**Background**

A brand that sells toys online wants a small camera quadcopter for first-time pilots aged 14 and up. Most returns of this kind of toy follow a crash in the first flights or damage in the parcel. The buyer should be able to finish, fly and mend it at home.

**Goals**

- Show live video on a phone. The view can be set by hand from level to at least 30° down.
- Hold its height when the pilot lets go of the throttle.
- Hover for 0.11 h (6.6 minutes) on one charge, drawing 18 W at 3.7 V.
- Answer the handset at 50 m in the open.
- Drift into a wall at 1 m/s without anything reaching the turning blades.
- Let the owner change the cell without tools, and replace propellers and other parts that crashes break with no more than a small cross-head screwdriver.

**Constraints**

- Flying mass: 119 g.
- Ready to fly: at most 380 x 380 mm in plan and 110 mm high, with everything under the belly at least 35 mm off the ground.
- In the parcel: the craft takes at most 60 mm of height. The buyer completes it without tools.
- Supply: one 3.7 V lithium cell, charged outside the craft by the brand's charger, which has a two-pin socket of 2.0 mm pitch.
- Parts that run hot stay out of a fingertip's reach.
- Use: indoors, and outdoors in calm, dry weather.
- Volume: 100,000 a year.

---

**How much air to move with 18 W**

Mass and flight time pull against each other, so I start with the rotors. At 119 g each rotor lifts 0.29 N. A 65 mm propeller driven straight by its motor needs an ideal 1.8 W for that. A 135 mm propeller needs 0.85 W, because it moves more air more slowly. Direct drive would roughly halve the flight time, so I take the 135 mm propeller and gear it down.

With rotors on a 162 mm square, neighbouring tips clear each other by 162 - 135 = 27 mm. The fenced outside comes to about 342 mm, inside the 380 mm limit.

The motor is a bought coreless can, 8.5 x 20 mm. It gives 0.70 mN m per ampere and idles at 0.16 A. One spur stage, 10 teeth to 60 at module 0.3, gives 6 to 1 at 10.5 mm centres. I estimate that hover takes 4.7 mN m at each rotor. At 1.4 A the motor gives (1.4 - 0.16) x 0.70 x 6 x 0.9 = 4.7 mN m. At 2.2 A it gives 7.7 mN m, and 34,200 rpm at the motor is 5,700 at the rotor. I expect about 56 g of thrust from each at full throttle, still to be measured.

The 2 mm shaft runs in two flanged bronze bushes. The tooth force is 7.7 / 9 = 0.86 N. The wheel overhangs the lower bush, so that bush carries about 1.1 N. That is 0.18 MPa at 0.6 m/s, an easy duty for oiled bronze, and ball races would add nothing here. Thrust pushes the wheel's hub up against the lower bush. A collar above the upper bush carries the spindle's weight at rest and leaves 0.25 mm of end play.

Bushes, motor and lamp all sit in one nylon carrier. The centre distance is therefore set in a single moulding, not across two thin shells. The carrier also keeps the warm can off the ABS.

**An X that is hollow**

The body could be a central box with four rods, but then sixteen leads would run outside and each rod would need two joints. I use two ABS shells with 0.9 mm walls that part at z = 71 mm along the arms. Closed, each arm is a tube 18.8 mm wide at its narrowest. It carries two motor leads and two lamp leads in two forks that hold them below the seam while the shells close. Twelve 1.4 mm screws come from below, three to an arm.

At 100,000 a year, injection moulding suits every plastic piece. It asks for draft, even walls and cored bosses, and it lets ribs, hooks and grilles come free with the shot.

Each motor stands up under a hump in the upper shell. Its losses in hover are about 0.9 W. At an estimated 54 K/W the can runs 49 K over the air, so it needs air but must not be touched. Seven slots, about 2 mm wide, let the propeller's wash in. The hump's outer face stands at least 1.7 mm off the can's side.

**Legs that travel beside the craft**

On its feet the craft is 97.5 mm high. With fixed legs it could not meet the 60 mm parcel limit. Folding legs would need four hinges with latches, which a crash can break. So each PP leg plugs into the belly with a split, barbed peg, and a stud in the nearest screw's counterbore stops it turning. Without legs, the height from camera to propeller hub is 97.5 - 43.5 = 54 mm.

The barbs have sloped backs. I estimate that they let go at a straight pull of 35 N, or at 14 N on a foot in a hard landing, before the leg yields at about 20 N. The price is a leg that sometimes has to be pushed home again. The legs also cover four shell screws, so they come off first for service.

**Keeping walls out of the blades**

Full rings of 88.5 mm radius would cross, since 2 x 88.5 = 177 mm is more than the 162 mm between rotors. Only the outer quarter of each rotor can meet a flat wall, so each guard is a 90° arc on three spokes. Its rim stands about 19 mm outside the blade tips, and its outer wall rises to z = 97, past the band the tips sweep. PP bends where ABS would crack. Each guard sits on two pegs and one screw, so a bent one is quickly changed.

If something does stop a blade, the board reads each motor's current across its own shunt. It holds the motor to 3 A and cuts all four after 0.2 s. A fuse for each motor backs this up. At 3 A a 20 milliohm shunt gives only 3 x 20 = 60 mV, read without an amplifier, so the cut-off is still to be tested.

**The cell and its door**

The cell is a 650 mAh pouch, 43 x 25 x 8 mm. It slides into the belly from the rear. A screwed hatch would need a tool, so the door hinges on 3 mm pegs and latches with two sprung arms. A pull of about 7 to 12 N on its lip should open it. Open, it rests on two heels and lies below the cell's way. The mated plugs lie in a tray on the bay's roof, above the cell, so sliding the cell in does not pinch them.

**The camera**

The bought WiFi video module and lens sit in a two-part case on the belly. Two unequal pairs of hooks and a square catch hold it, so it goes on one way only and comes off without a tool. The lens sits in a ball that turns from level to 38° down. Two squeezed O-rings hold the angle. The WiFi aerial lies outside the case on its own lead.

**Board and leads**

One board of 41 x 39 mm carries the controller, inertial sensor, barometer for height hold, 2.4 GHz radio and four motor switches. Motors, lamps, camera and switch each have their own kind of plug. The four motor plugs are alike, so nothing in the plug keeps a motor out of its neighbour's socket. It would then turn the right way but answer the wrong channel. I keep the one common part, and each motor is run alone before the first flight. But a swap after a repair at home could flip the craft beside its pilot. The motor leads are therefore cut short. Each has about 41 mm from the inner fork to its plug, and a pull may free 3 mm more from the pod. The nearest wrong socket is 52 mm away, so leads that lie in their forks end 52 - 44 = 8 mm short of it. Spare drives need leads of the same length, and each plug is still to be tried on the wrong sockets.

**Order of assembly**

1. Build the four drives and screw them into the lower shell.
2. Fit the door, then the bay, whose toes hold the door's pegs down.
3. Fit board, switch and plugs, and press the leads into their forks.
4. Close the upper shell, then fit pod covers, camera, guards and propellers.
5. Legs and cell go in last.

**Check against the brief**

- Flying mass 119 g: missed. The pieces add up to an estimated 137 g without leads. The lift is still there, 4 x 56 / 137 = 1.6 times the weight, or about 1.45 times on a half-spent cell, and the hover torque and current above are for the heavier craft. Before release at least 137 - 119 = 18 g, the weight of the leads and what stronger guards add must come out of the mouldings, which may cost strength. If they cannot spare it, the buyer has to say whether a heavier craft will do.
- Draw of 18 W: to be tested. I expect 4.5 A from the cell for the motors, less than 4 x 1.4 A because the board switches them on and off, and 0.35 A for the rest; 4.85 x 3.7 = 17.9 W leaves no real margin.
- Hover for 0.11 h: to be tested. 0.65 Ah / 4.85 A = 0.134 h, so it takes 82% of the charge.
- Plan size: met, about 342 mm square.
- Height: met, 97.5 mm of the 110 mm allowed.
- Belly clearance: met, about 43 mm with the lens tilted down, where 35 mm is asked.
- Parcel height: met, 54 mm; the legs push in by thumb.
- Damage in the parcel: open. The packing is not in the model yet; it has to be worked out and drop-tested with the craft inside.
- Live video: the module provides it; to be tested in flight.
- View angle: met, 0 to 38° against at least 30°.
- Height hold and 50 m range: to be tested.
- Wall at 1 m/s: missed at the corner, and to be tested all round. The craft brings 0.5 x 0.137 x 1² = 69 mJ. A spoke takes an estimated 45 mJ before it yields or lifts to the blades. Two spokes are enough; one alone stops only about 0.8 m/s. Before release each guard's middle spoke must therefore be made to take as much as two do now, 2 x 45 = 90 mJ, without its screw giving first. One spoke gives at about 8 N on the rim, 15.5 mm above the deck. Twice that pulls on the screw, 7.5 mm from the root's tips, with 2 x 8 x 15.5 / 7.5 = 33 N, so the 0.9 mm deck round the screw's boss has to be worked out together with the spoke. The 69 mJ leaves out the leads and the weight that stronger guards will add.
- Cell change and repairs: met for tools. The cell and legs need no tool; propellers and guards need one small screwdriver. A bent shaft is changed with its whole drive, by the same screwdriver, because its gear and collar are pressed on. But clockwise and anticlockwise propellers fit each other's shafts, and the two in front share one colour, as do the two behind. A wrong one would push its corner down and could flip the craft, so each propeller and its arm must get matching letters.
- Supply: met, one 3.7 V cell on a two-pin, 2.0 mm plug that comes out through the door.
- Hot parts: met for reach, by the grille, whose slots of about 2 mm are too narrow for a fingertip. The can's temperature is to be tested.
- Weather: dry use only, since the vents are open; flight outdoors is to be tested.

The model does not yet have the changes needed before release: it still lacks the lighter mouldings, the stronger middle spokes, the letters on propellers and arms, and the packing.

design.py (build123d, millimetres) builds the pieces and their assembly, and ends with product, the parts list, where each made piece names the folder of its shop programs. Its other words: bodies: what moves as one, the first standing still; joins: how the copies of a body hold; joints: a tree, each at 0 in the pose drawn; after: joints that move first; holds_by: the pair that keeps a setting, or hand, or load; stops: copies that meet at the end of a range; couples: gears, screws, belts and cables; cables: drawn only; order: each copy with the way it comes from, and how far; show: about six seconds of the product at work; comes_out: pulls right out; limbs: a latch, tab or flap that bends as part of its piece; yearly: how many are made in a year; spec: the ratings, loads, sizes and flows of such a product; drives: what moves each axis; balances: it walks, flies, swims or balances. Part 1 of 2:

FILE: design.py
"""Toy camera quadcopter. Body pieces are built about the body's upright axis with the nose toward -y; arm pieces with
x along their arm; pod pieces about their rotor's axis with x outward. Heights are above the soles of the feet."""
import functools
import math
from bisect import bisect

from build123d import *


# ---- Layout
SQUARE = 162
REACH = SQUARE / math.sqrt(2)
ARMS = (-45, -135, 135, 45)  # front left, front right, rear right, rear left
ROTORS = ("front left", "front right", "rear right", "rear left")
BLADE_ANGLES = (87, -30, 232, 104)
DRAFT = 0.7
CRUSH = 0.045  # how far a gripping rib or flat stands into what is pressed past it

# ---- Shells: half an arm's outline from the waist to the tip, and the skin's heights by distance from the centre
SEAM, WALL = 71, 0.9
BELLY_Z, POD_Z, DECK_Z, DOME_Z = 58, 62, 75.3, 88
POD_LONG, POD_WIDE = 17.3, 13.8
RIM = [(24.5, 24.5), (30, 20.2), (40, 16.5), (60, 13.1), (80, 10.3), (91, 9.4), (102, 11.3), (109, 13.1)]
SPINE = [(24.5, 0), (30, 17), (40, 36), (60, 58), (90, 90), (102, 103), (114.5, 112), (126, 115), (132, 116)]
HEIGHTS = {-1: [(0, BELLY_Z), (56, BELLY_Z), (73, 60), (88, POD_Z), (140, POD_Z)],
           1: [(-15, 87), (0, DOME_Z), (15, 87), (30, 83.4), (42, 79), (58, 76.6), (80, 76.2), (102, DECK_Z), (140, DECK_Z)]}
LEAN = {-1: [(20, 4.2), (24.5, 4.2), (40, 2.9), (60, 1.7), (80, 0.9), (100, 0.7), (132, 0.7)],
        1: [(20, 4.5), (24.5, 4.5), (40, 3.2), (60, 2), (80, 1), (100, 0.7), (132, 0.7)]}
SHOULDER = {-1: [(20, 7.3), (24.5, 7.3), (40, 6), (60, 4.6), (80, 3.2), (100, 2.4), (132, 2.4)],
            1: [(20, 11), (24.5, 11), (40, 8.5), (60, 6), (80, 4), (100, 3), (132, 3)]}
SHOULDER_INSET = {-1: 0.7, 1: 0.5}  # the share of the wall that keeps it even round the shoulder
ARM_SCREWS = [(80, 7.5), (80, -7.5)]
ROOT_SCREW = (51, 0)  # under the leg's root
SCREW_SEAT = 68.2
RIBS = (0.1, 0.28, 0.86)  # places along the rim of the ribs that locate the upper shell
VENT_X, VENT_Y, VENT_PITCH, VENT_ANGLE, VENT_WIDE = 65, 7.7, 2.9, 50, 1
VENT_LENGTHS = (5.8, 5.8, 4.2)
SCOOP = [(56, 7.5), (61.5, 3), (70.5, 7), (73, 10), (73, 14), (60, 14)]
SCOOP_Z, SCOOP_TILT = (6, 60.1), (-17, 4)
WINDOW_R, WINDOW_TAIL = 10, (-19.6, 6)
FORKS, FORK_SLOT, FORK_NIB = [(51, 3.8, 62.5), (80, 0, 64)], (1.2, 3.3), 0.15  # place and floor of the forks that hold an arm's four leads
CROWN = (7, 0.35)  # flat on the dome, where the shell is gated
POD_FLOOR, FLOOR = POD_Z + WALL, BELLY_Z + WALL

# ---- Thread-forming screws, 1.4 mm
SCREW_D, PILOT, CLEAR, COUNTERBORE, BOSS = 1.4, 1.1, 1.6, 2.9, 3.2
CUP = COUNTERBORE + 1.6

# ---- Drive: one spur stage
MODULE, WHEEL_TEETH, PINION_TEETH, SHIFT, BACKLASH = 0.3, 60, 10, 0.4, 0.09
MOTOR_X = -MODULE * (WHEEL_TEETH + PINION_TEETH) / 2
MOTOR_D, MOTOR_LONG, MOTOR_SHAFT, MOTOR_Z = 8.5, 20, 1, 64  # standard 8520 coreless can
PINION_Z = (59, 62.2)
WHEEL_HUB, WHEEL_FACE, WHEEL_WEB = (59.1, 62.2), (59.6, 61.6), (60.2, 61.1)
SHAFT_D, JOURNAL_D, SHAFT_TOP, SHAFT_HEAD, CROSS_Z, CROSS_HOLE = 2, 1.96, 93.5, (3, 0.6), 91, 1.25
FLAT_Y, FLAT_Z = -0.68, 88  # the flat that clocks the propeller, square to the cross hole
COLLAR_D, COLLAR_Z = 4, (81.25, 83.25)  # leaves the spindle 0.25 of end play
BUSH_D, BUSH_LONG, FLANGE = 4, 3, (5, 0.6)  # standard flanged bush 2 x 4 x 3
TUBE_D, TUBE_TOP, RING_R, RING_TOP = 5.6, 80.5, 10.8, 64
SLEEVE_D, SLEEVE_TOP = MOTOR_D + 1.8, 71
TAIL_Z, LAMP_D, LAMP_X, TAIL_SCREW_X = (66.6, 67.6), 3, -17.9, -22
HUMP_TOP, HUMP_VENT, HUMP_PITCH = 87, (5, 1.4), 2.4
GRILLE_SLOTS, GRILLE_PITCH, GRILLE_R, GRILLE_WIDE, GRILLE_SILL = 7, 36, (3.3, 7.3), (1.1, 2.3), 76.1  # a slot's inner and outer end
KEEPER_GAP = 0.8  # air between the warm can and the rib above it

# ---- Propeller: rows of radius, pitch angle and thickness
PROP_R, PROP_Z, HUB_D, HUB_Z, HUB_FLAT, CROSS_PILOT = 67.5, 95, 5.4, (83.6, 97.5), 2.3, 0.95
BLADE_ROWS = [(0, 24, 1.5), (14, 23.5, 1.15), (28, 22, 0.95), (42, 19.5, 0.85), (56, 17, 0.8), (70, 14.5, 0.8)]
BLADE_PLAN = [(0.5, 1.6), (6, 4.3), (PROP_R, 5.9), (PROP_R, -5.7), (16, -13.6), (2, -1.4), (0.5, -1.4)]

# ---- Pod cover: rows of height, radius of its head, place and radius of its tail, and the slope there
COVER_Z, COVER_WALL = 57.5, 0.75
COVER_ROWS = [(POD_Z, 12.4, -20.5, 3.7, 0), (60.3, 12.2, -19.8, 3.7, 25), (58.9, 11.7, -16.4, 4.3, 48), (57.9, 10.7, -12.4, 4.6, 68), (COVER_Z, 9.4, -9.5, 4, 82)]
CROWN_R, CROWN_Z, SLOT_R, SLOT_WIDE, SLOT_ARC = 8.4, 57, 5.9, 1.8, 56
EAR_X, EAR_D, EAR_Z, EAR_SEAT, EAR_JOINT = 14.1, 5, 59.2, 60.8, 67.5
TAB_END, TAB_WIDE, HOOK_WIDE, HOOK_SLIDE = -25.7, 6.4, 3.6, 0.9

# ---- Guard: its underside by radius. A spoke bears a level push of about 8 N on the rim before it yields or lifts to the blades
GUARD_R, GUARD_ARC, BAR_WIDE, BAR_HIGH, GUARD_WALL = 88.5, 45, 3.8, 2, 0.72
GUARD_KNEE, GUARD_RISE, GUARD_ROOT, GUARD_CORNER = 64, 15.5, 8.5, 6
ROOT_HIGH, ROOT_WIDE, ROOT_ARC = 4.5, 3.4, 85
FIN_HIGH = (7.7, 6.4)  # a spoke's depth with the fin on its upper side, at the root and at the knee
FENCE_TOP, FENCE_ARC = 97, 40  # the rim's outer wall goes on up past the blades' tips
GUARD_SCREW_X = 6.5  # midway between the root's tips and the edge of the deck, so that the spokes give before the screw does
GUARD_PEGS, GUARD_PEG_D, GUARD_SOCKET_Z = (-78, 78), 2.2, 71.8
SPOKE_RIBS, RIM_RIBS = (25, 71), (-40, -24, -5, 5, 24, 40)

# ---- Leg: rows of height, inner x, outer x, width, inner and outer corner radius
LEG_ROWS = [(BELLY_Z, 35.6, 56.5, 8.5, 4, 1.2), (56, 37.6, 58.4, 8.4, 4, 1.2), (53, 43, 61.2, 8.3, 3, 1.2), (48.5, 51, 65.2, 8.2, 1.8, 1.2),
            (42, 60, 70.7, 8, 1, 1.2), (34, 68.8, 77, 7.8, 0.6, 1.2), (24, 77.3, 83.7, 7.5, 0.5, 1.2), (13, 84.6, 89.9, 7.1, 0.5, 1.2),
            (2.4, 89.9, 94.9, 7.2, 0.6, 1.2)]
FOOT_X, FOOT_WIDE, FOOT_HIGH, FOOT_WALL, SOLE_STEP, ANKLE_R = (90.4, 100.8), 13.2, 3.2, 0.9, (1.6, 1.1), 2.2
PEG_X, PEG, PRONG, BARB, BARB_BACK, SOCKET_TOP = 40.3, (4.4, 4.6), 1.4, 0.7, 55, 63.5
STUD_D, STUD_TOP = COUNTERBORE - 0.15, 62  # stands in the root screw's counterbore and keeps the leg from turning

# ---- Battery bay, door and switch
CELL, CELL_Y, CELL_Z = (25, 43, 8), 8.8, 60.6  # standard 802540 pouch, at its greatest length with the protection board; it ends at the door
BAY_HALF, BAY_Y, BAY_ROOF, SKIRT_Z = 14.6, (-13, 28.1), 69.2, 65.4
DOOR_HALF, DOOR_TOP, DOOR_WALL, DOOR_GAP, DOOR_AXIS, DOOR_PEG, DOOR_OPEN = 14.3, 76.5, 1.05, 0.2, (29.5, 61.2), 3, 94
HEEL_WIDE, HEEL_LONG, HEEL_Z = 3, 4.2, BELLY_Z - 0.1  # the two flats that stop the open door on the doorway's sill
SILL_Y = DOOR_AXIS[0] - (DOOR_AXIS[1] - HEEL_Z - (DOOR_AXIS[1] - BELLY_Z) * math.cos(math.radians(DOOR_OPEN))) / math.sin(math.radians(DOOR_OPEN))
KNUCKLE, KNUCKLE_TOP, DOOR_RIB_X, DOOR_RIB_Y = 1.3, 67.6, 11.3, 33  # webs and ribs lead a push on the open door into its pegs and heels
DOOR_FRONT = DOOR_AXIS[0] + 1  # between its knuckles the door begins behind the hinge, so that it lies under the cell's way when open
LIP_WIDE, LIP_Y, LIP_TOP, LIP_WALL = 11, 35.6, 79.3, 1.2  # a fingertip hooks in between the dome and the lip
LATCH_Z, LATCH_ROOT, LATCH_BEND, LATCH_BARB, LATCH_BACK, LATCH_THICK = (68.9, 72.9), 36.8, 6, 0.6, 50, 1
CHEEK_Y = DOOR_AXIS[0] + DOOR_PEG / 2 + 0.1
RUNNER_X = CELL[0] / 2 - 1.6
PUSHER, PUSHER_Z = (18, 1.1), 63  # seats the cell as the door shuts, and leads a knock into the hinge
TRAY_Y, TRAY_HIGH = 19.9, 3  # the mated plugs lie on the bay's roof, above the cell's way
PLUG_AT = (1, 24.3, BAY_ROOF + WALL)
SWITCH, SWITCH_Y, SWITCH_Z, SWITCH_THROW = (8.6, 4.4, 4.7), -29.8, 70, 2  # standard SK-12D07 slide switch

# ---- Flight board
BOARD, BOARD_CORNER, BOARD_Z = (41, 39, 0.8), 2, 72
BOARD_HOLES = [(x, y) for x in (-18, 18) for y in (-15.5, 15.5)]
# Standard wire-to-board series by pitch: hole, length beyond the pins, width, offset from the pins, height, and height with the plug
SERIES = {1.25: (0.5, 3, 3.2, 0.45, 4.2, 5.4), 2: (0.75, 3.9, 4.5, -0.55, 6, 8)}
# Ways and pitch: each job has a plug that fits no other socket
MOTOR_PLUG, LAMP_PLUG, CAMERA_PLUG, SWITCH_PLUG = (2, 2), (2, 1.25), (3, 1.25), (4, 1.25)
CORNERS = [(round(math.cos(math.radians(a)) * math.sqrt(2)), round(math.sin(math.radians(a)) * math.sqrt(2))) for a in ARMS]
MOTOR_SOCKETS = [(11.9 * x, 15.8 * y, 90 + 90 * x, MOTOR_PLUG) for x, y in CORNERS]  # on all four, pin 1 is plus and lies outboard
LAMP_SOCKETS = [(17.6 * x, 8.6 * y, -90 * x, LAMP_PLUG) for x, y in CORNERS]
SWITCH_SOCKET, CAMERA_SOCKET = (0, -15.5, 180, SWITCH_PLUG), (17.6, 0, -90, CAMERA_PLUG)
SUPPLY_PADS, SUPPLY_HOLE = [(-1.4, 15.6), (3.2, 15.6)], 1.15
ANTENNA_PAD, ANTENNA_HOLE, BAROMETER = (-18.3, 0), 0.6, (9.5, 4)
PAD = (6, 6, 3)

# ---- Camera: rows of height from its seam, inset of flank, nose and tail, and the slope there
CAMERA_SEAM, CASE_WALL = 50.5, 0.9
CASE_HALF, CASE_NOSE, CASE_TAIL, NOSE_TAPER = 15.2, -22.8, 31.6, (2.9, -7)
CASE_ROWS = {-1: [(0, 0, 0, 0, 0), (2.5, 0.35, 0.3, 0.3, 17), (4.6, 1.9, 1.5, 1.5, 48), (6.1, 4.5, 3.8, 3.3, 66), (7, 7.4, 7, 5.4, 74)],
             1: [(0, 0, 0, 0, 0), (2.5, 0.15, 0.2, 2, 15), (4.8, 0.6, 0.8, 4.6, 25), (6.5, 1.6, 2, 7, 45), (7.5, 3.2, 3.8, 9, 65)]}
TERRACES, BEVEL = [(7, 43.5, -5.5, 25.8, 0.45), (9.8, 44.5, -3.9, 24.4, 0.9)], 40  # x and height of the inner edge, front, rear, depth; the slope of their steps
GATE_DIMPLE, GATE_Y = (2.6, 0.25), 23.5
GILL_X, GILL_Y, GILL_PITCH, GILLS = 12.6, -0.6, 3.27, 8
LENS_Y, BALL_R, BALL_NOSE, LENS_D, PIVOT_D, NOTCH_R, LENS_TILT = -19.8, 6.3, 4.2, 8.2, 2.4, 7.6, 38
LUG_X, LUG, LUG_LONG = 5.3, (1.8, 1.8), 9.55
STRIP_SLOT = (7, 1.2)  # passes the 6 mm end of the lens's flexible strip
CORD, CORD_GAP = 1, 0.8  # O-rings 2.4 x 1 on the pivots, squeezed between ball and case to hold the tilt
CASE_SCREWS, CASE_SEAT = [(-9.9, -13.6), (9.9, -13.6), (-7.5, 19.3), (7.5, 19.3)], 52.5
WIFI, WIFI_Y, WIFI_PINS = (22, 30, 0.8), 7, [(-8, -5), (8, 12)]
HOOKS, HOOK_TOE, HOOK_TRAVEL = [(-5.5, -5), (5.5, -5), (-8, 15), (8, 15)], 2, 2.2  # the pairs differ, so that the camera goes on one way only
CATCH_Y, CATCH_BARB, CATCH_WIDE, CATCH_ROOT, CATCH_TAB = (19.9, 21.9), 0.8, 7, 10.5, (28.3, 53.2)  # square catch on a tongue with a press tab
CAMERA_PLUG_Y, LEAD_HOLE = -3.4, (17.6, 3.6)
AERIAL_X, AERIAL_Y, AERIAL_Z, AERIAL_D, AERIAL_EXIT_Y = -20.2, (-7.2, 25), 52.5, 4.6, -10

LOW = (Align.CENTER, Align.CENTER, Align.MIN)


# ---- Shapes that several pieces use
def blend(table, x):
    """The value at x on a smooth curve through the table's rows that never overshoots them."""
    rates = [(b[1] - a[1]) / (b[0] - a[0]) for a, b in zip(table, table[1:])]
    slopes = [rates[0], *(2 * p * q / (p + q) if p * q > 0 else 0 for p, q in zip(rates, rates[1:])), rates[-1]]
    k = min(max(bisect([row[0] for row in table], x) - 1, 0), len(table) - 2)
    h = table[k + 1][0] - table[k][0]
    t = (x - table[k][0]) / h
    return (1 + 2 * t) * (1 - t) ** 2 * table[k][1] + t * (1 - t) ** 2 * h * slopes[k] + t * t * (3 - 2 * t) * table[k + 1][1] + t * t * (t - 1) * h * slopes[k + 1]


def polar(r, angle):
    return r * math.cos(math.radians(angle)), r * math.sin(math.radians(angle))


def pin(d, root, tip, draft=DRAFT):
    """An upright boss or core pin, d across at its tip and wider toward its root."""
    plane, long = Plane((0, 0, root), z_dir=(0, 0, tip - root)), abs(tip - root)
    return Solid.make_cone(d / 2 + long * math.tan(math.radians(draft)), d / 2, long, plane) if draft else Solid.make_cylinder(d / 2, long, plane)


def rib(long, wide, root, tip, draft=DRAFT):
    """An upright rib or block, long by wide at its tip and larger toward its root."""
    plane, more = Plane((0, 0, root), x_dir=(1, 0, 0), z_dir=(0, 0, tip - root)), 2 * abs(tip - root) * math.tan(math.radians(draft))
    foot, way = Face.make_rect(long + more, wide + more, plane), Vector(0, 0, tip - root)
    return Solid.extrude_taper(foot, way, draft) if draft else Solid.extrude(foot, way)


def wall_boss(d, root, tip, draft=DRAFT):
    """A screw boss that runs into the wall on its +x side."""
    more = 2 * abs(tip - root) * math.tan(math.radians(draft))
    with BuildPart() as boss:
        with BuildSketch(Plane((0, 0, root), x_dir=(1, 0, 0), z_dir=(0, 0, tip - root))):
            SlotCenterPoint((3, 0), (0, 0), d + more)
        extrude(amount=abs(tip - root), taper=draft)
    return boss.part


def teardrop(head_x, head_r, tail_x, tail_r):
    """Two circles on the x axis and the tangents between them."""
    lean = math.asin((head_r - tail_r) / (head_x - tail_x))
    a = Vector(head_x - head_r * math.sin(lean), head_r * math.cos(lean))
    b = Vector(tail_x - tail_r * math.sin(lean), tail_r * math.cos(lean))
    with BuildSketch() as drop:
        with BuildLine():
            ThreePointArc((a.X, -a.Y), (head_x + head_r, 0), a)
            Line(a, b)
            ThreePointArc(b, (tail_x - tail_r, 0), (b.X, -b.Y))
            Line((b.X, -b.Y), (a.X, -a.Y))
        make_face()
    return drop.face()


@functools.cache
def rim_line():
    pod = [(REACH + POD_LONG * math.cos(math.radians(a)), POD_WIDE * math.sin(math.radians(a))) for a in (90, 68, 45, 22, 0)]
    return Edge.make_spline([Vector(p) for p in RIM + pod], [Vector(1, -1).normalized(), Vector(0, -1)], scale=False)


@functools.cache
def skin(side, inset=0.0):
    """The airframe below (-1) or above (1) its seam, as a solid; with an inset, what lies that far under its surface."""
    sections = []
    for k in range(41):
        rim, along = rim_line() @ (k / 40), rim_line() % (k / 40)
        inward, spine = Vector(along.Y, -along.X), Vector(blend(SPINE, rim.X), 0)
        lean = blend(LEAN[side], rim.X)
        edge = rim + inward * (blend(SHOULDER[side], rim.X) + 0.1 * inset)
        plan = [rim + inward * inset, rim + inward * (0.3 * lean + inset), rim + inward * (lean + SHOULDER_INSET[side] * inset), edge,
                edge + (spine - edge) * 0.25, edge + (spine - edge) * 0.65, spine]
        poles = [Vector(p.X, p.Y, SEAM + rise * (blend(HEIGHTS[side], p.length) - side * inset - SEAM)) for p, rise in zip(plan, (0, 0.6, 1, 1, 1, 1, 1))]
        sections.append(Wire([Edge.make_bspline(poles, [0, 0, 0, 0, 0.25, 0.5, 0.75, 1, 1, 1, 1], 3)]))
    eighth = Shell.make_loft(sections).face()
    faces = [face.rotate(Axis.Z, a) for face in (eighth, eighth.mirror(Plane.XZ)) for a in ARMS]
    seam = Face(Wire([e for face in faces for e in face.edges() if abs((e @ 0.5).Z - SEAM) < 0.001]))
    return Solid(Shell([*faces, seam])).fix()


def rim_places():
    """Points of one arm's rim, on both its sides, with x pointing inward."""
    spots = [(rim_line() @ t, rim_line() % t) for t in RIBS]
    return [Location((p.X, side * p.Y, 0), (0, 0, side * math.degrees(math.atan2(-way.X, way.Y)))) for p, way in spots for side in (1, -1)]


def vent_slots():
    with BuildPart() as slots:
        with BuildSketch(Plane.XY.offset(BELLY_Z - 1)):
            for side in (1, -1):
                for k, long in enumerate(VENT_LENGTHS):
                    dx, dy = polar((VENT_LENGTHS[0] - long) / 2, 180 - VENT_ANGLE)
                    with Locations((VENT_X + (k - 1) * VENT_PITCH + dx, side * (VENT_Y + dy))):
                        SlotOverall(long, VENT_WIDE, rotation=-side * VENT_ANGLE)
        extrude(amount=DOME_Z - BELLY_Z)
    return slots.part


def scoops(grow=0.0):
    """The flat recesses in which an arm's lower vents lie."""
    with BuildPart() as scoop:
        with BuildSketch(Plane.XY.offset(BELLY_Z - 1)):
            Polygon(*SCOOP, align=None)
            offset(amount=grow + 0.1, kind=Kind.INTERSECTION)
        extrude(amount=10, taper=2)
        slope = Vector(-math.tan(math.radians(SCOOP_TILT[1])), math.tan(math.radians(SCOOP_TILT[0])), 1).normalized()
        split(bisect_by=Plane((VENT_X, *SCOOP_Z), z_dir=slope).offset(grow), keep=Keep.BOTTOM)
        mirror(about=Plane.XZ)
    return scoop.part


# ---- Lower shell
def lead_fork(x, y, floor):
    """Takes two lamp leads and two motor leads one above the other; the motor leads squeeze past its nibs and stay below the seam."""
    half, neck = FORK_SLOT[0] / 2, floor + FORK_SLOT[1]
    with BuildPart() as fork:
        with Locations((x, y)):
            add(rib(0.8, FORK_SLOT[0] + 2, BELLY_Z, neck + 0.9, 0.55))
        with BuildSketch(Plane.YZ.offset(x)), Locations((y, 0)):
            side = [(half, floor), (half, neck - 0.3), (half - FORK_NIB, neck + 0.1), (half + 0.25, neck + 1)]
            Polygon(*side, *[(-u, z) for u, z in side[::-1]], align=None)
        extrude(amount=1, both=True, mode=Mode.SUBTRACT)
    return fork.part


def lower_arm_bosses():
    with BuildPart() as bosses:
        add(scoops(WALL))
        for x, y in ARM_SCREWS:
            with Locations(Location((x, y), math.copysign(90, y))):
                add([wall_boss(CUP, BELLY_Z, SCREW_SEAT + 1, 1.2), wall_boss(BOSS + 0.2, SCREW_SEAT, SEAM + 1, 1.2)])
        with Locations(ROOT_SCREW):
            add([pin(CUP, BELLY_Z, SCREW_SEAT + 1, 1.2), pin(BOSS + 0.2, SCREW_SEAT, SEAM + 1, 1.2)])
        with Locations((PEG_X, 0)):
            add(rib(PEG[0] + 2.1, PEG[1] + 2.1, BELLY_Z, SOCKET_TOP))
        with Locations(((PEG_X + ROOT_SCREW[0]) / 2, 0)):  # ties the leg's socket to the screwed boss
            add(rib(ROOT_SCREW[0] - PEG_X, 0.8, BELLY_Z, SOCKET_TOP - 0.3))
        add([lead_fork(*fork) for fork in FORKS])
        with Locations((REACH + EAR_X, 0)):
            add(wall_boss(BOSS, POD_Z, EAR_JOINT))
        with Locations((REACH + TAIL_SCREW_X, 0)):
            add(pin(BOSS, POD_Z, TAIL_Z[0]))
        with Locations(*rim_places()), Locations((0.7, 0)):
            add(rib(3, 0.8, BELLY_Z, SEAM + 1, 0.55))
    return bosses.part


def lower_arm_holes():
    with BuildPart() as holes:
        add(scoops())
        add(vent_slots())
        with Locations(*ARM_SCREWS, ROOT_SCREW):
            add([pin(COUNTERBORE, BELLY_Z - 1, SCREW_SEAT, 0.55), pin(CLEAR, SEAM + 1, SCREW_SEAT - 0.5)])
        with Locations((PEG_X, 0)):
            add(rib(PEG[0] + 0.2, PEG[1] + 0.2, SOCKET_TOP + 1, BELLY_Z - 1, 0.55))
        with Locations((REACH + EAR_X, 0)):
            add(pin(CLEAR, POD_Z - 1, SEAM, 0))
        with Locations((REACH + TAIL_SCREW_X, 0)):
            add(pin(PILOT, POD_FLOOR + 0.1, SEAM, 0))
        with BuildSketch(Plane((REACH, 0, POD_Z - 1))):
            Circle(WINDOW_R)
            SlotCenterPoint((MOTOR_X, 0), (WINDOW_TAIL[0] + WINDOW_TAIL[1] / 2, 0), WINDOW_TAIL[1])
            with Locations((TAB_END + HOOK_SLIDE, 0)):
                Rectangle(2 * HOOK_SLIDE + 0.3, HOOK_WIDE + 0.3)
        extrude(amount=WALL + 1.5)
    return holes.part


def door_opening():
    return Pos(0, SILL_Y + 10) * rib(2 * (DOOR_HALF + DOOR_GAP), 20, DOOR_TOP, BELLY_Z - 0.5, 0.55)


def cheeks(long, root):
    """The walls beside the doorway, whose front edges the door's latches catch."""
    return [Pos(side * (BAY_HALF + 0.45), CHEEK_Y + 0.1 + long / 2) * rib(1.3, long, root, LATCH_Z[1] + 0.3, 0.55) for side in (1, -1)]


def make_lower_shell():
    with BuildPart() as room:
        add(skin(-1, WALL))
        with PolarLocations(0, 4, ARMS[0]):
            add(lower_arm_bosses(), mode=Mode.SUBTRACT)
        with BuildPart(mode=Mode.SUBTRACT):
            with Locations(*BOARD_HOLES):
                add(pin(2 * SCREW_D, BELLY_Z, BAY_ROOF))
            with BuildSketch(Plane.YZ.offset(RUNNER_X), Plane.YZ.offset(-RUNNER_X)):  # runners for the cell, ramped at the doorway
                start, end = BAY_Y[0] + 2, SILL_Y - 0.2
                Polygon((start, BELLY_Z), (end, BELLY_Z), (end, CELL_Z - 0.9), (end - 1.6, CELL_Z), (start, CELL_Z), align=None)
            extrude(amount=0.4, both=True)
            with Locations((0, DOOR_AXIS[0] - DOOR_PEG / 2 - 0.55)), GridLocations(2 * BAY_HALF + 1.4, 0, 2, 1):  # cradles of the door's pegs
                add(rib(2.9, 0.9, BELLY_Z, DOOR_AXIS[1] + DOOR_PEG / 2))
            with Locations((0, DOOR_AXIS[0])), GridLocations(2 * BAY_HALF + 1.4, 0, 2, 1):
                add(rib(2.3, DOOR_PEG + 1, BELLY_Z, DOOR_AXIS[1] - DOOR_PEG / 2 - 0.1))
            add(cheeks(10, BELLY_Z))
            with Locations((0, SWITCH_Y - 1.4)), GridLocations(SWITCH[0] + 0.6, 0, 2, 1):  # the switch's pedestals
                add(rib(1.6, SWITCH[1] + 5, BELLY_Z, SWITCH_Z, 0.55))
    with BuildPart() as shell:
        add(skin(-1))
        add(room.part, mode=Mode.SUBTRACT)
        with BuildPart():
            with PolarLocations(0, 4, ARMS[0]), Locations(*rim_places()), Locations((1.65, 0)):
                add(rib(1.1, 0.8, SEAM, SEAM + 1.2, 3))
            add(cheeks(5, SEAM))
            with BuildSketch(Plane((0, SWITCH_Y, SWITCH_Z))):  # the switch's pocket
                with GridLocations(SWITCH[0] + 0.6, 0, 2, 1):
                    Rectangle(1.6, SWITCH[1] + 2.2)
                Rectangle(SWITCH[0] + 0.3, SWITCH[1] + 0.3, mode=Mode.SUBTRACT)
            extrude(amount=2.8)
        with BuildPart(mode=Mode.SUBTRACT):
            with PolarLocations(0, 4, ARMS[0]):
                add(lower_arm_holes())
            add(door_opening())
            with Locations(*BOARD_HOLES):
                add(pin(PILOT, BOARD_Z - 8, BOARD_Z, 0))
            with BuildSketch(Plane.XY.offset(BELLY_Z - 1)):  # the camera's mount and lead
                with Locations(*[(x, y + HOOK_TRAVEL / 2) for x, y in HOOKS]):
                    Rectangle(4.3, HOOK_TRAVEL + 1.5)
                with Locations((0, sum(CATCH_Y) / 2)):
                    Rectangle(CATCH_WIDE + 0.5, CATCH_Y[1] - CATCH_Y[0] + 0.3)
                with Locations(LEAD_HOLE):
                    RectangleRounded(3.3, 6.4, 0.5)
            extrude(amount=WALL + 1.5)
    return shell.part


# ---- Upper shell
@functools.cache
def hump(inset=0.0):
    """The fairing over a motor and its leads."""
    with BuildPart() as fairing:
        loft([Pos(0, 0, SEAM + 1.5 - inset) * teardrop(MOTOR_X, MOTOR_D / 2 + 2.4 - inset, -24, 3.9 - inset),
              Pos(0, 0, HUMP_TOP - inset) * teardrop(MOTOR_X, MOTOR_D / 2 + 1.6 - inset, -16.4 - inset / 2, 3.9 - inset)], ruled=True)
        fillet(fairing.faces().sort_by(Axis.Z)[-1].edges(), 2.4 - inset)
    return fairing.part


def grille():
    """The slots round a motor, which let the propeller's wash on to the can and keep a child's finger off it."""
    with BuildPart() as slots:
        with BuildSketch(Plane((MOTOR_X, 0, GRILLE_SILL))):
            fan = (GRILLE_SLOTS - 1) * GRILLE_PITCH
            with PolarLocations(0, GRILLE_SLOTS, -fan / 2, fan, endpoint=True):
                side = [(r, wide / 2) for r, wide in zip(GRILLE_R, GRILLE_WIDE)]
                Polygon(*[(r, -y) for r, y in side], *side[::-1], align=None)
        extrude(amount=HUMP_TOP + 1 - GRILLE_SILL, taper=-0.55)
    return slots.part


@functools.cache
def upper_body(inset=0.0):
    with BuildPart() as whole:
        add(skin(1, inset))
        with PolarLocations(REACH, 4, ARMS[0]):
            add(hump(inset))
    return whole.part


def upper_arm_bosses():
    with BuildPart() as bosses:
        for x, y in ARM_SCREWS:
            with Locations(Location((x, y), math.copysign(90, y))):
                add(wall_boss(BOSS, DOME_Z, SEAM - 1))
        with Locations(ROOT_SCREW):
            add(pin(BOSS, DOME_Z, SEAM - 1))
        with Locations((REACH + EAR_X, 0)):
            add(wall_boss(BOSS, DECK_Z, SEAM - 1))
        with Locations((REACH, 0)):
            with Locations(*[polar(GUARD_ROOT, a) for a in GUARD_PEGS]):
                add(pin(GUARD_PEG_D + 2.1, DECK_Z, GUARD_SOCKET_Z))
            with Locations((GUARD_SCREW_X, 0)):
                add(pin(BOSS, DECK_Z, SEAM - 1))
            with Locations((MOTOR_X - 1, 0)):  # keeps the motor in mesh
                add(rib(0.8, 4, HUMP_TOP, MOTOR_Z + MOTOR_LONG + KEEPER_GAP))
    return bosses.part


def upper_arm_holes():
    with BuildPart() as holes:
        add(vent_slots())
        with BuildSketch(Plane((REACH + MOTOR_X - 1.8 * HUMP_PITCH, 0, HUMP_TOP + 1))):  # air leaves behind the motor
            with GridLocations(HUMP_PITCH, 0, 2, 1):
                SlotOverall(*HUMP_VENT, rotation=90)
        extrude(amount=-3.2)
        with Locations(*ARM_SCREWS, ROOT_SCREW):
            add(pin(PILOT, SEAM - 1, SCREW_SEAT + 6.6, 0))
        with Locations((REACH, 0)):
            add([pin(TUBE_D + 0.5, SEAM, DECK_Z + 1, 0), grille()])
            with Locations((EAR_X, 0)):
                add(pin(PILOT, EAR_JOINT - 1, SEAM + 2, 0))
            with Locations(*[polar(GUARD_ROOT, a) for a in GUARD_PEGS]):
                add(pin(GUARD_PEG_D + 0.2, SEAM, DECK_Z + 1, 0))
            with Locations((GUARD_SCREW_X, 0)):
                add(pin(PILOT, SEAM - 1, DECK_Z + 1, 0))
    return holes.part


def switch_notch():
    return Pos(0, SWITCH_Y - SWITCH[1] / 2 - 2.2) * rib(2.9 + SWITCH_THROW, 4, SEAM - 1, SWITCH_Z + SWITCH[2] / 2 + 1.35, 1)


def door_notch():
    return Pos(0, DOOR_AXIS[0] + 8) * rib(2 * (DOOR_HALF + DOOR_GAP) + 0.2, 16, SEAM - 1, DOOR_TOP)


def make_upper_shell():
    with BuildPart() as room:
        add(upper_body(WALL))
        with PolarLocations(0, 4, ARMS[0]):
            add(upper_arm_bosses(), mode=Mode.SUBTRACT)
        with Locations((0, SWITCH_Y - 1)):  # holds the switch down
            add(rib(0.8, 6, DOME_Z, SWITCH_Z + SWITCH[2] + 0.15, 0.55), mode=Mode.SUBTRACT)
    with BuildPart() as shell:
        add(upper_body())
        add(pin(CROWN[0], DOME_Z - WALL / 2, DOME_Z + CROWN[1], 30))
        add(room.part, mode=Mode.SUBTRACT)
        with PolarLocations(REACH + EAR_X, 4, ARMS[0]):
            add(pin(BOSS - 0.2, SEAM, EAR_JOINT))
        with BuildPart(mode=Mode.SUBTRACT):
            with PolarLocations(0, 4, ARMS[0]):
                add(upper_arm_holes())
            add([switch_notch(), door_notch()])
    return shell.part


# ---- Battery bay and door
def bay_relief():
    """Room for the door's latches, above the toes that hold its pegs down."""
    return Pos(0, BAY_Y[1] + 4) * rib(40, 8, DOOR_TOP, DOOR_AXIS[1] + DOOR_PEG / 2 + 1.5, 0.55)


def make_battery_bay():
    front, rear, top = BAY_Y[0], CHEEK_Y - 0.3, BAY_ROOF + WALL
    with BuildPart() as bay:
        with Locations((0, (front - WALL + rear) / 2)):
            add(rib(2 * (BAY_HALF + WALL) - 0.1, rear - front + WALL - 0.1, top, DOOR_AXIS[1] + DOOR_PEG / 2 + 0.15, 0.55))
        with Locations((0, (front + rear) / 2 + 2)):
            add(rib(2 * BAY_HALF - 0.1, rear - front + 3.8, FLOOR - 1, BAY_ROOF, 0.55), mode=Mode.SUBTRACT)
        with Locations(*[(x, y) for x in (-13.9, 13.9) for y in (front + 6, CELL_Y, BAY_Y[1] - 0.4)]):  # guides for the cell
            add(rib(2, 1.1, BAY_ROOF + 0.1, SKIRT_Z, 0.55))
        with Locations((0, BAY_Y[1] - 29)):  # ahead of the toes the walls are skirts
            add(rib(40, 50, FLOOR - 1, SKIRT_Z), mode=Mode.SUBTRACT)
        with Locations((0, TRAY_Y + 5)):  # tray for the plugs, open to the door; the latches' tips stop on its sides
            add(rib(2 * DOOR_HALF, 10, top, top + TRAY_HIGH, 0.55))
            with Locations((0, WALL)):
                add(rib(2 * (DOOR_HALF - WALL), 10, top + TRAY_HIGH, top, 0.55), mode=Mode.SUBTRACT)
        add(bay_relief(), mode=Mode.SUBTRACT)
        with BuildSketch(Plane.XY.offset(BAY_ROOF)):
            for x, y in BOARD_HOLES:
                SlotCenterPoint((x - math.copysign(1.4, x), y + 1.4 * (y < 0)), (x, y), 4.4)
        extrude(amount=WALL)
        with Locations(*BOARD_HOLES):
            add(pin(BOSS + 0.2, BAY_ROOF, BOARD_Z))
            add(pin(CLEAR, BAY_ROOF - 1, BOARD_Z + 1, 0), mode=Mode.SUBTRACT)
        with BuildSketch(Plane.XY.offset(BAY_ROOF - 0.5)):  # airs the cell
            with Locations((0, 3.8)):
                RectangleRounded(23, 29.6, 3)
        extrude(amount=2, mode=Mode.SUBTRACT)
    return bay.part


def door_slice(inset=0.0):
    """The airframe between the door's edges, which draw together a little toward the rear; with an inset, what lies that far under its surface."""
    slab = Plane.XZ * Pos(0, DOOR_TOP - DOOR_GAP - 12) * rib(2 * DOOR_HALF - 0.25, 23.75, -DOOR_AXIS[0], -DOOR_AXIS[0] - 13, 0.55)
    return (skin(-1, inset) & slab).fuse(skin(1, inset) & slab, tol=0.002)


def door_gap():
    """The room in front of the door's lower edge, between its knuckles."""
    return Plane.XZ * Pos(0, DOOR_AXIS[1]) * rib(2 * DOOR_HALF - KNUCKLE, 10, 1 - DOOR_AXIS[0], -DOOR_FRONT, 0)


def finger_room():
    """The hollow between the dome and the door's lip."""
    return Plane.XZ * Pos(0, DOOR_TOP - DOOR_GAP + 2.5) * rib(LIP_WIDE + 2, 5, 1 - DOOR_AXIS[0], -LIP_Y, 1)


def make_battery_door():
    y, z = DOOR_AXIS
    with BuildPart() as inside:
        add(door_slice(DOOR_WALL))
        add(door_gap())
        with Locations(Plane.XZ):
            with GridLocations(2 * DOOR_HALF, 0, 2, 1):
                with Locations((0, sum(LATCH_Z) / 2)):  # latch arms
                    add(rib(2 * LATCH_THICK, LATCH_Z[1] - LATCH_Z[0], -41, -y + 1, 0.55), mode=Mode.SUBTRACT)
                with Locations((0, KNUCKLE_TOP - 6)):
                    add(rib(2 * KNUCKLE, 12, -41, -y + 1, 0.55), mode=Mode.SUBTRACT)
                with Locations((0, KNUCKLE_TOP - 0.7)):  # ties a web to its rib
                    add(rib(2 * (DOOR_HALF - DOOR_RIB_X), 1.2, -41, -DOOR_RIB_Y - 0.1, 0.55), mode=Mode.SUBTRACT)
            with Locations((0, PUSHER_Z)):
                add(rib(*PUSHER, -41, -DOOR_FRONT, 0.55), mode=Mode.SUBTRACT)
            with Locations((0, (BELLY_Z + DOOR_TOP) / 2)), GridLocations(2 * DOOR_RIB_X, 0, 2, 1):
                add(rib(1, DOOR_TOP - BELLY_Z, -41, -DOOR_RIB_Y, 0.55), mode=Mode.SUBTRACT)
            with Locations((0, DOOR_TOP - DOOR_GAP)):  # flange behind the lip
                add(rib(2 * DOOR_RIB_X, 2 * LIP_WALL, -41, -DOOR_FRONT - 0.5, 0.55), mode=Mode.SUBTRACT)
    with BuildPart() as side:
        with BuildSketch(Plane.XY.offset(LATCH_Z[0] + 0.1)):  # barb
            tip, crest, heel, back = BAY_Y[1] + 0.1, BAY_HALF + LATCH_BARB, DOOR_HALF - 0.3, CHEEK_Y - 0.4
            foot, inner = back + (crest - heel) / math.tan(math.radians(LATCH_BACK)), DOOR_HALF - LATCH_THICK + 0.05
            Polygon((inner, tip), (DOOR_HALF + 0.1, tip), (crest, back - 0.8), (crest, back), (heel, foot), (inner, foot), align=None)
        extrude(amount=LATCH_Z[1] - LATCH_Z[0] - 0.2)
        with Locations(Plane.YZ.offset(DOOR_HALF - 1.2)), Locations(DOOR_AXIS):
            Cylinder(DOOR_PEG / 2, 3, align=LOW)
    with BuildPart() as door:
        add(door_slice())
        with Locations(Plane.XZ), Locations((0, HEEL_Z + 1.5)), GridLocations(2 * DOOR_HALF - HEEL_WIDE - 0.3, 0, 2, 1):
            add(rib(HEEL_WIDE, 3, -y, -y - HEEL_LONG, 0))
        with BuildSketch(Plane.ZX.offset(DOOR_FRONT + 2.5)) as lip:
            root = DOOR_TOP - DOOR_GAP - LIP_WALL
            with Locations(((root + LIP_TOP) / 2, 0)):
                Rectangle(LIP_TOP - root, LIP_WIDE)
            fillet(lip.vertices().group_by(Axis.X)[-1], 2)
        extrude(amount=LIP_Y + LIP_WALL - DOOR_FRONT - 2.5, taper=1)
        add(finger_room(), mode=Mode.SUBTRACT)
        add(inside.part, mode=Mode.SUBTRACT)
        add([side.part, side.part.mirror(Plane.YZ)])
    return door.part


# ---- Drive
def gear_outline(teeth, shift, turn, thinner=0.0):
    """Involute teeth, 20 degrees, with a tooth centred at the angle turn."""
    pitch, alpha = MODULE * teeth / 2, math.radians(20)
    base, tip, root = pitch * math.cos(alpha), pitch + MODULE * (1 + shift), pitch - MODULE * (1.4 - shift)
    involute = lambda a: math.tan(a) - a
    half = (MODULE * (math.pi / 2 + 2 * shift * math.tan(alpha)) - thinner) / (2 * pitch) + involute(alpha)
    flank = [(r, math.degrees(half - involute(math.acos(min(base / r, 1))))) for r in (max(base, root), (max(base, root) + tip) / 2, tip)]
    edges = []
    for k in range(teeth):
        a, step = turn + 360 * k / teeth, 360 / teeth
        up, down = [polar(r, a - w) for r, w in flank], [polar(r, a + w) for r, w in flank[::-1]]
        gap = [polar(root, a + flank[0][1]), polar(root, a + step - flank[0][1])]
        edges += [Edge.make_three_point_arc(*up), Edge.make_line(up[2], down[0]), Edge.make_three_point_arc(*down), Edge.make_line(*gap)]
        if root < base:
            edges += [Edge.make_line(down[2], gap[0]), Edge.make_line(gap[1], polar(base, a + step - flank[0][1]))]
    return Face(Wire(edges))


def make_gear_wheel():
    with BuildPart() as wheel:
        with BuildSketch(Plane.XY.offset(WHEEL_FACE[0])):
            add(gear_outline(WHEEL_TEETH, -SHIFT, 180 / WHEEL_TEETH, BACKLASH))
            Circle(7.6, mode=Mode.SUBTRACT)
        extrude(amount=WHEEL_FACE[1] - WHEEL_FACE[0])
        with BuildSketch(Plane.XY.offset(WHEEL_WEB[0])):
            Circle(7.8)
            with PolarLocations(5.2, 4, -12):
                Circle(1.4, mode=Mode.SUBTRACT)
        extrude(amount=WHEEL_WEB[1] - WHEEL_WEB[0])
        add(pin(4.2, *WHEEL_HUB, 0))
        add(pin(SHAFT_D - 0.08, *WHEEL_HUB, 0), mode=Mode.SUBTRACT)
        chamfer(wheel.faces().sort_by(Axis.Z)[0].inner_wires()[0].edges(), 0.2)
    return wheel.part


def make_pinion():
    with BuildPart() as pinion:
        with BuildSketch(Plane.XY.offset(PINION_Z[0])):
            add(gear_outline(PINION_TEETH, SHIFT, 0))
            with BuildSketch(mode=Mode.SUBTRACT):  # a light press all round, and three flats that bite on the motor's shaft
                Circle(MOTOR_SHAFT / 2 - 0.015)
                RegularPolygon(MOTOR_SHAFT / 2 - CRUSH, 3, major_radius=False, mode=Mode.INTERSECT)
        extrude(amount=PINION_Z[1] - PINION_Z[0])
        add(pin(MOTOR_SHAFT - 0.2, PINION_Z[1], PINION_Z[1] - 0.4, 30), mode=Mode.SUBTRACT)
    return pinion.part


def make_rotor_shaft():
    with BuildPart() as shaft:
        with BuildSketch(Plane.XZ):  # the wheel's seat is knurled; drawn plain
            low, seat = WHEEL_HUB[0], WHEEL_HUB[1] - 0.2
            Polygon((0, low - SHAFT_HEAD[1]), (SHAFT_HEAD[0] / 2 - 0.2, low - SHAFT_HEAD[1]), (SHAFT_HEAD[0] / 2, low - SHAFT_HEAD[1] + 0.2), (SHAFT_HEAD[0] / 2, low),
                    (SHAFT_D / 2, low), (SHAFT_D / 2, seat), (JOURNAL_D / 2, seat), (JOURNAL_D / 2, SHAFT_TOP - 0.3), (JOURNAL_D / 2 - 0.2, SHAFT_TOP), (0, SHAFT_TOP), align=None)
        revolve(axis=Axis.Z)
        with Locations(Plane.XZ), Locations((0, CROSS_Z)):
            Cylinder(CROSS_HOLE / 2, 2 * SHAFT_D, mode=Mode.SUBTRACT)
        with Locations((0, FLAT_Y, FLAT_Z)):
            Box(SHAFT_D, 1, SHAFT_TOP - FLAT_Z, align=(Align.CENTER, Align.MAX, Align.MIN), mode=Mode.SUBTRACT)
    return shaft.part


def make_shaft_collar():
    """Pressed on above the upper bush, it keeps the spindle in its carrier and bears the rotor's weight."""
    with BuildPart() as collar:
        add(pin(COLLAR_D, *COLLAR_Z))
        add(pin(JOURNAL_D - 2 * CRUSH, *COLLAR_Z, 0), mode=Mode.SUBTRACT)
        chamfer(collar.faces().sort_by(Axis.Z)[0].inner_wires()[0].edges(), 0.3)
    return collar.part


def carrier_tail():
    return teardrop(MOTOR_X - 2.7, 3.2, TAIL_SCREW_X, 1.9)


def make_drive_carrier():
    with BuildPart() as carrier:
        with BuildSketch(Plane.XY.offset(POD_FLOOR)):  # spoked ring
            Circle(RING_R)
            Circle(WINDOW_R - 0.9, mode=Mode.SUBTRACT)
            with PolarLocations(WINDOW_R / 2, 5):
                Rectangle(WINDOW_R, 1.2)
            with Locations((MOTOR_X / 2, 0)):
                Rectangle(-MOTOR_X, 3)
        extrude(amount=RING_TOP - POD_FLOOR)
        with BuildSketch(Plane.XY.offset(POD_FLOOR)):  # spigot in the shell's window
            Circle(WINDOW_R - 0.1)
            Circle(WINDOW_R - 0.9, mode=Mode.SUBTRACT)
            with Locations((MOTOR_X, 0)):
                Rectangle(6, 7, mode=Mode.SUBTRACT)
        extrude(amount=-0.7)
        add(pin(TUBE_D, POD_FLOOR, TUBE_TOP, 0.55))
        with Locations((MOTOR_X, 0)):
            add(pin(SLEEVE_D, POD_FLOOR, SLEEVE_TOP))
        with Locations((MOTOR_X / 2 + 0.7, 0)):
            add(rib(4.2, 0.7, POD_FLOOR, SLEEVE_TOP - 1))
        with Locations(*[polar(3.1, a) for a in (72, -72)]):  # shoulders under the upper shell
            add(pin(1.4, POD_FLOOR + 0.3, DECK_Z - WALL - 0.1))
        with BuildSketch(Plane.XY.offset(TAIL_Z[0])):
            add(carrier_tail())
        extrude(amount=TAIL_Z[1] - TAIL_Z[0])
        with BuildPart(mode=Mode.SUBTRACT):
            with Locations((MOTOR_X, 0)):  # motor seat: four ribs centre and grip the can, and a drop of glue between them keeps it from turning
                add(pin(MOTOR_D + 0.3, SLEEVE_TOP, MOTOR_Z, 0.55))
                with PolarLocations(MOTOR_D / 2 + 0.6 - CRUSH, 4, 45):
                    add(pin(1.2, MOTOR_Z, SLEEVE_TOP - 0.6, 0), mode=Mode.SUBTRACT)
                add(pin(4.4, POD_Z, MOTOR_Z, 0))
            with BuildSketch(Plane.XZ):  # bush seats, each with six gripping ribs
                seat = BUSH_D / 2 + 0.04
                Polygon((0, POD_FLOOR), (seat + 0.3, POD_FLOOR), (seat, POD_FLOOR + 0.3), (seat, POD_FLOOR + BUSH_LONG), (1.75, POD_FLOOR + BUSH_LONG),
                        (1.87, TUBE_TOP - BUSH_LONG), (seat, TUBE_TOP - BUSH_LONG), (seat, TUBE_TOP - 0.3), (seat + 0.3, TUBE_TOP), (0, TUBE_TOP), align=None)
            revolve(axis=Axis.Z)
            with PolarLocations(BUSH_D / 2 + 0.6 - CRUSH, 6, 30):
                add([pin(1.2, POD_FLOOR + 0.4, POD_FLOOR + BUSH_LONG, 0), pin(1.2, TUBE_TOP - BUSH_LONG, TUBE_TOP - 0.4, 0)], mode=Mode.SUBTRACT)
            with Locations((LAMP_X, 0)):
                add(pin(LAMP_D + 0.2, TAIL_Z[0] - 1, TAIL_Z[1] + 1, 0))
            with Locations((TAIL_SCREW_X, 0)):
                add(pin(CLEAR, TAIL_Z[0] - 1, TAIL_Z[1] + 1, 0))
    return carrier.part


# ---- Propellers
def blade_sheet(upper, lower, front=8, back=-16):
    """The twisted, cambered sheet from which a blade is trimmed; upper and lower are shares of its thickness."""
    sections = []
    for r, angle, thick in BLADE_ROWS:
        slope = math.tan(math.radians(angle))
        mean = lambda y: PROP_Z + 0.3 + slope * y - 0.009 * (y + 2) ** 2
        across = (front, (front + back) / 2, back)
        top = [Vector(r, y, mean(y) + upper * thick * share) for y, share in zip(across, (0.75, 1.1, 0.7))]
        under = [Vector(r, y, mean(y) + lower * thick * share) for y, share in zip(across, (0.75, 1.1, 0.7))]
        sections.append(Wire([Edge.make_spline(top, parameters=[0, 1, 2]), Edge.make_line(top[2], under[2]),
                              Edge.make_spline(under[::-1], parameters=[0, 1, 2]), Edge.make_line(under[0], top[0])]))
    return Solid.make_loft(sections)


@functools.cache
def make_anticlockwise_propeller():
    with BuildPart() as blade:
        with BuildSketch(Plane.XY.offset(HUB_Z[0])) as plan:
            Polygon(*BLADE_PLAN[::-1], align=None)
            fillet(plan.vertices().filter_by_position(Axis.X, 5, PROP_R + 1), 3)
        extrude(amount=20)
        add(blade_sheet(0.5, -0.5), mode=Mode.INTERSECT)
    with BuildPart() as propeller:
        add([pin(HUB_D, PROP_Z, HUB_Z[1], 1), pin(HUB_D - 0.15, PROP_Z, HUB_Z[0], 0.55)])
        fillet(propeller.faces().sort_by(Axis.Z)[-1].edges(), 1.2)
        with PolarLocations(0, 2):
            add(blade.part)
        with Locations((0, -HUB_FLAT - 1.02)):  # seat of the cross screw's head
            add(rib(HUB_D, 2, HUB_Z[0] - 1, CROSS_Z + 1.5), mode=Mode.SUBTRACT)
        add(pin(SHAFT_D, HUB_Z[0], SHAFT_TOP, 0), mode=Mode.SUBTRACT)  # the bore's floor seats on the shaft's end, and the cross holes then meet
        with BuildSketch(Plane.YZ):  # key for the shaft's flat, with a lead-in
            Polygon((FLAT_Y - 0.02, SHAFT_TOP), (-SHAFT_D / 2 - 0.2, SHAFT_TOP), (-SHAFT_D / 2 - 0.2, FLAT_Z), (FLAT_Y - 0.02, FLAT_Z + 1), align=None)
        extrude(amount=SHAFT_D / 2, both=True)
        with Locations(Plane.XZ), Locations((0, CROSS_Z)):
            Cylinder(CROSS_PILOT / 2, HUB_D + 1, mode=Mode.SUBTRACT)
        chamfer(propeller.faces().sort_by(Axis.Z)[0].inner_wires()[0].edges(), 0.3)
    return propeller.part


def make_clockwise_propeller():
    with BuildPart() as propeller:
        add(make_anticlockwise_propeller())
        mirror(about=Plane.YZ, mode=Mode.REPLACE)
    return propeller.part

# ---- Pod cover
def cover_cup(inset=0.0):
    """The cover's outer form; with an inset, what lies that far under its surface."""
    with BuildPart() as cup:
        rows = [(z + polar(inset, slope)[1], r - polar(inset, slope)[0], x + 0.3 * inset * (z < POD_Z), tail - polar(inset, slope)[0]) for z, r, x, tail, slope in COVER_ROWS]
        loft([Pos(0, 0, z) * teardrop(0, r, x, tail) for z, r, x, tail in rows])
        add(pin(2 * (CROWN_R - 0.4 - 0.4 * inset), COVER_Z + inset + 0.1, CROWN_Z + inset, 40))
    return cup.part


def make_pod_cover():
    with BuildPart() as cover:
        add(cover_cup())
        with BuildSketch(Plane.XY.offset(POD_Z).rotated((180, 0, 0))):  # screw ear
            SlotCenterPoint((EAR_X - 1.5, 0), (EAR_X, 0), EAR_D)
        extrude(amount=POD_Z - EAR_Z, taper=2)
        with Locations((TAB_END + 2.5, 0)):
            add(rib(5, TAB_WIDE, POD_Z, POD_Z - 1.4, 0))
        add(cover_cup(COVER_WALL), mode=Mode.SUBTRACT)
        with BuildSketch(Plane.XZ):  # hook through the arm's floor
            Polygon((TAB_END, POD_Z), (TAB_END + HOOK_SLIDE, POD_Z), (TAB_END + HOOK_SLIDE, POD_FLOOR + 1.1), (TAB_END - HOOK_SLIDE, POD_FLOOR + 1.1),
                    (TAB_END - HOOK_SLIDE, POD_FLOOR + 0.35), (TAB_END - HOOK_SLIDE + 0.3, POD_FLOOR + 0.15), (TAB_END, POD_FLOOR + 0.15), align=None)
        extrude(amount=HOOK_WIDE / 2, both=True)
        with Locations((EAR_X, 0)):
            add([pin(COUNTERBORE, EAR_Z - 1, EAR_SEAT, 1), pin(CLEAR, EAR_Z, POD_Z + 1, 0)], mode=Mode.SUBTRACT)
        with BuildSketch(Plane.XY.offset(CROWN_Z - 1)):
            for a in (0, 120, 240):
                SlotArc(Edge.make_circle(SLOT_R, start_angle=a - SLOT_ARC / 2, end_angle=a + SLOT_ARC / 2), SLOT_WIDE)
        extrude(amount=2.5, mode=Mode.SUBTRACT)
        add(pin(3.8, CROWN_Z + 0.1, CROWN_Z - 0.3, 20))
        add(pin(1.6, CROWN_Z - 0.4, CROWN_Z, 30), mode=Mode.SUBTRACT)  # dimple in the pip
    return cover.part


# ---- Guard
def guard_line(high, inner, outer):
    """The line at a height above the guard's underside, which is level to the knee and turns up to the rim."""
    lean = 0.45 * min(max(high, -2), BAR_HIGH)
    knee, rim = Vector(GUARD_KNEE - lean, 0, DECK_Z + high), Vector(GUARD_R - BAR_WIDE / 2 - lean, 0, DECK_Z + GUARD_RISE + high)
    return [Edge.make_line((inner, 0, knee.Z), knee), Edge.make_bezier(knee, knee + (8, 0, 0), rim - (6.5, 0, 7), rim), Edge.make_line(rim, (outer, 0, rim.Z))]


def guard_band(low, high, inner=4, outer=GUARD_R + 6):
    """The ring between two heights above the guard's underside."""
    a, b = guard_line(low, inner, outer), guard_line(high, inner, outer)
    section = Face(Wire([*a, *b, Edge.make_line(a[0] @ 0, b[0] @ 0), Edge.make_line(a[-1] @ 1, b[-1] @ 1)]))
    return Solid.revolve(section.rotate(Axis.Z, 180), 360, Axis.Z)


def guard_fin(end, high):
    """Stands on a spoke, follows its turn, and ends at this radius, so high above the rim."""
    with BuildPart() as fin:
        with BuildSketch(mode=Mode.PRIVATE) as blade:
            Trapezoid(GUARD_WALL + 0.14, 16, 90 - 0.55, align=(Align.CENTER, Align.MIN))
        loft([Plane.YZ * Pos(0, DECK_Z + z, x) * blade.sketch for x, z in ((GUARD_ROOT, 0), (GUARD_KNEE + 2, 0), (GUARD_R + 2, GUARD_RISE))], ruled=True)
        with BuildSketch(Plane.XZ):
            with BuildLine():
                knee, rim = Vector(GUARD_KNEE - 2, DECK_Z + FIN_HIGH[1]), Vector(GUARD_R - 2.6, DECK_Z + GUARD_RISE + BAR_HIGH + high)
                Bezier(knee, knee + (8, -0.2), rim - (7, 2.6 + high), rim)
                Polyline(rim, (end, rim.Y), (end + 0.3, DECK_Z), (GUARD_ROOT, DECK_Z), (GUARD_ROOT, DECK_Z + ROOT_HIGH), (GUARD_ROOT + ROOT_WIDE, DECK_Z + FIN_HIGH[0]), knee)
            make_face()
        extrude(amount=BAR_WIDE, both=True, mode=Mode.INTERSECT)
        add(guard_band(-20, BAR_HIGH - 0.3), mode=Mode.SUBTRACT)
    return fin.part


def guard_fence():
    foot, face = DECK_Z + GUARD_RISE, GUARD_R + BAR_WIDE / 2 - 0.12
    with BuildPart() as fence:
        with BuildSketch(Plane.XZ.rotated((0, 0, -FENCE_ARC))), Locations((face, foot)):
            Trapezoid(GUARD_WALL + 0.17, FENCE_TOP - foot, 90 - DRAFT, 89, align=(Align.MAX, Align.MIN))
        revolve(axis=Axis.Z, revolution_arc=2 * FENCE_ARC)
        for side in (1, -1):  # its ends slope down to the rim's corners
            split(bisect_by=Plane((*polar(face, side * FENCE_ARC), foot + BAR_HIGH - 0.2), z_dir=(*polar(1, side * (FENCE_ARC + 90)), 0.7)), keep=Keep.BOTTOM)
    return fence.part


def guard_plan(wide, inner):
    """The rim and the three spokes, from the radius inner outward."""
    with BuildSketch() as plan:
        Circle(GUARD_R + wide / 2)
        corner = wide / 2 / math.sin(math.radians(GUARD_ARC))
        Polygon((-corner, 0), *[Vector(polar(150, a)) - (corner, 0) for a in (-GUARD_ARC, GUARD_ARC)], align=None, mode=Mode.INTERSECT)
        with BuildSketch(mode=Mode.SUBTRACT) as bays:
            Circle(GUARD_R - wide / 2)
            Polygon((corner, 0), *[Vector(polar(150, a)) + (corner, 0) for a in (-GUARD_ARC, GUARD_ARC)], align=None, mode=Mode.INTERSECT)
            Rectangle(2 * GUARD_R, wide, mode=Mode.SUBTRACT)
            fillet([v for v in bays.vertices() if math.hypot(v.X, v.Y) > GUARD_KNEE], GUARD_CORNER - wide / 2)
        fillet([v for v in plan.vertices() if math.hypot(v.X, v.Y) > GUARD_R + wide / 4 and abs(v.Y) > 1], GUARD_CORNER + wide / 2)
        Circle(inner, mode=Mode.SUBTRACT)
    return plan.face()


def drafted(plan, z0, z1):
    """The loft between a plan at two heights, narrower at the top."""
    low, high = Pos(0, 0, z0) * plan(2 * (z1 - z0) * math.tan(math.radians(DRAFT))), Pos(0, 0, z1) * plan(0)
    return Solid.make_loft([low.outer_wire(), high.outer_wire()], ruled=True)


def make_guard():
    top = DECK_Z + GUARD_RISE + BAR_HIGH + 0.5
    with BuildPart() as channel:
        add(drafted(lambda more: guard_plan(BAR_WIDE - 2 * GUARD_WALL - 0.4 + more, GUARD_ROOT + ROOT_WIDE - more), DECK_Z - 0.5, top))
        add(guard_band(-2, BAR_HIGH - GUARD_WALL), mode=Mode.INTERSECT)
        with BuildPart(mode=Mode.SUBTRACT):
            for r in SPOKE_RIBS:
                with PolarLocations(r, 3, -GUARD_ARC, 2 * GUARD_ARC, endpoint=True):
                    add(rib(0.7, 2 * BAR_WIDE, top, DECK_Z - 1, 0.55))
            with Locations(*[Location(polar(GUARD_R, a), a) for a in RIM_RIBS]):
                add(rib(2 * BAR_WIDE, 0.7, top, DECK_Z + GUARD_RISE - 2, 0.55))
    with BuildPart() as guard:
        add(drafted(lambda more: guard_plan(BAR_WIDE - 0.4 + more, GUARD_ROOT - more), DECK_Z - 0.5, top))
        add(guard_band(0, BAR_HIGH), mode=Mode.INTERSECT)
        with PolarLocations(0, 2, -GUARD_ARC, 2 * GUARD_ARC, endpoint=True):
            add(guard_fin(GUARD_R - 2.4, 0.3))
        add([guard_fin(GUARD_R + 1.2, 2.4), guard_fence()])
        with BuildSketch(Plane.XY.offset(DECK_Z)):  # root on the pod's deck
            SlotArc(Edge.make_circle(GUARD_ROOT, start_angle=-ROOT_ARC, end_angle=ROOT_ARC), ROOT_WIDE)
        extrude(amount=ROOT_HIGH, taper=1)
        with Locations((GUARD_SCREW_X, 0)):
            add(pin(BOSS + 0.3, DECK_Z, DECK_Z + ROOT_HIGH, 1))
        add(channel.part, mode=Mode.SUBTRACT)
        with Locations(*[polar(GUARD_ROOT, a) for a in GUARD_PEGS]):
            add([pin(GUARD_PEG_D, DECK_Z, GUARD_SOCKET_Z + 0.6, 0), pin(GUARD_PEG_D - 0.4, GUARD_SOCKET_Z + 0.6, GUARD_SOCKET_Z + 0.2, 26)])
        with Locations((GUARD_SCREW_X, 0)):
            add(pin(CLEAR, DECK_Z + ROOT_HIGH, DECK_Z), mode=Mode.SUBTRACT)
    return guard.part


# ---- Leg
def leg_section(z, inner, outer, wide, inner_r, outer_r):
    with BuildSketch(Plane.XY.offset(z)) as section:
        with Locations(((inner + outer) / 2, 0)):
            Rectangle(outer - inner, wide)
        fillet(section.vertices().group_by(Axis.X)[0], inner_r)
        fillet(section.vertices().group_by(Axis.X)[-1], outer_r)
    return section.sketch


def leg_back(under):
    """All that lies below the leg's outer face, moved inward by under."""
    with BuildPart() as below:
        with BuildSketch(Plane.XZ):
            with BuildLine():
                back = Spline(*[(outer - under, z) for z, _, outer, *_ in LEG_ROWS])
                Polyline(back @ 1, ((back @ 1).X, -20), (0, -20), (0, BELLY_Z), back @ 0)
            make_face()
        extrude(amount=30, both=True)
    return below.part
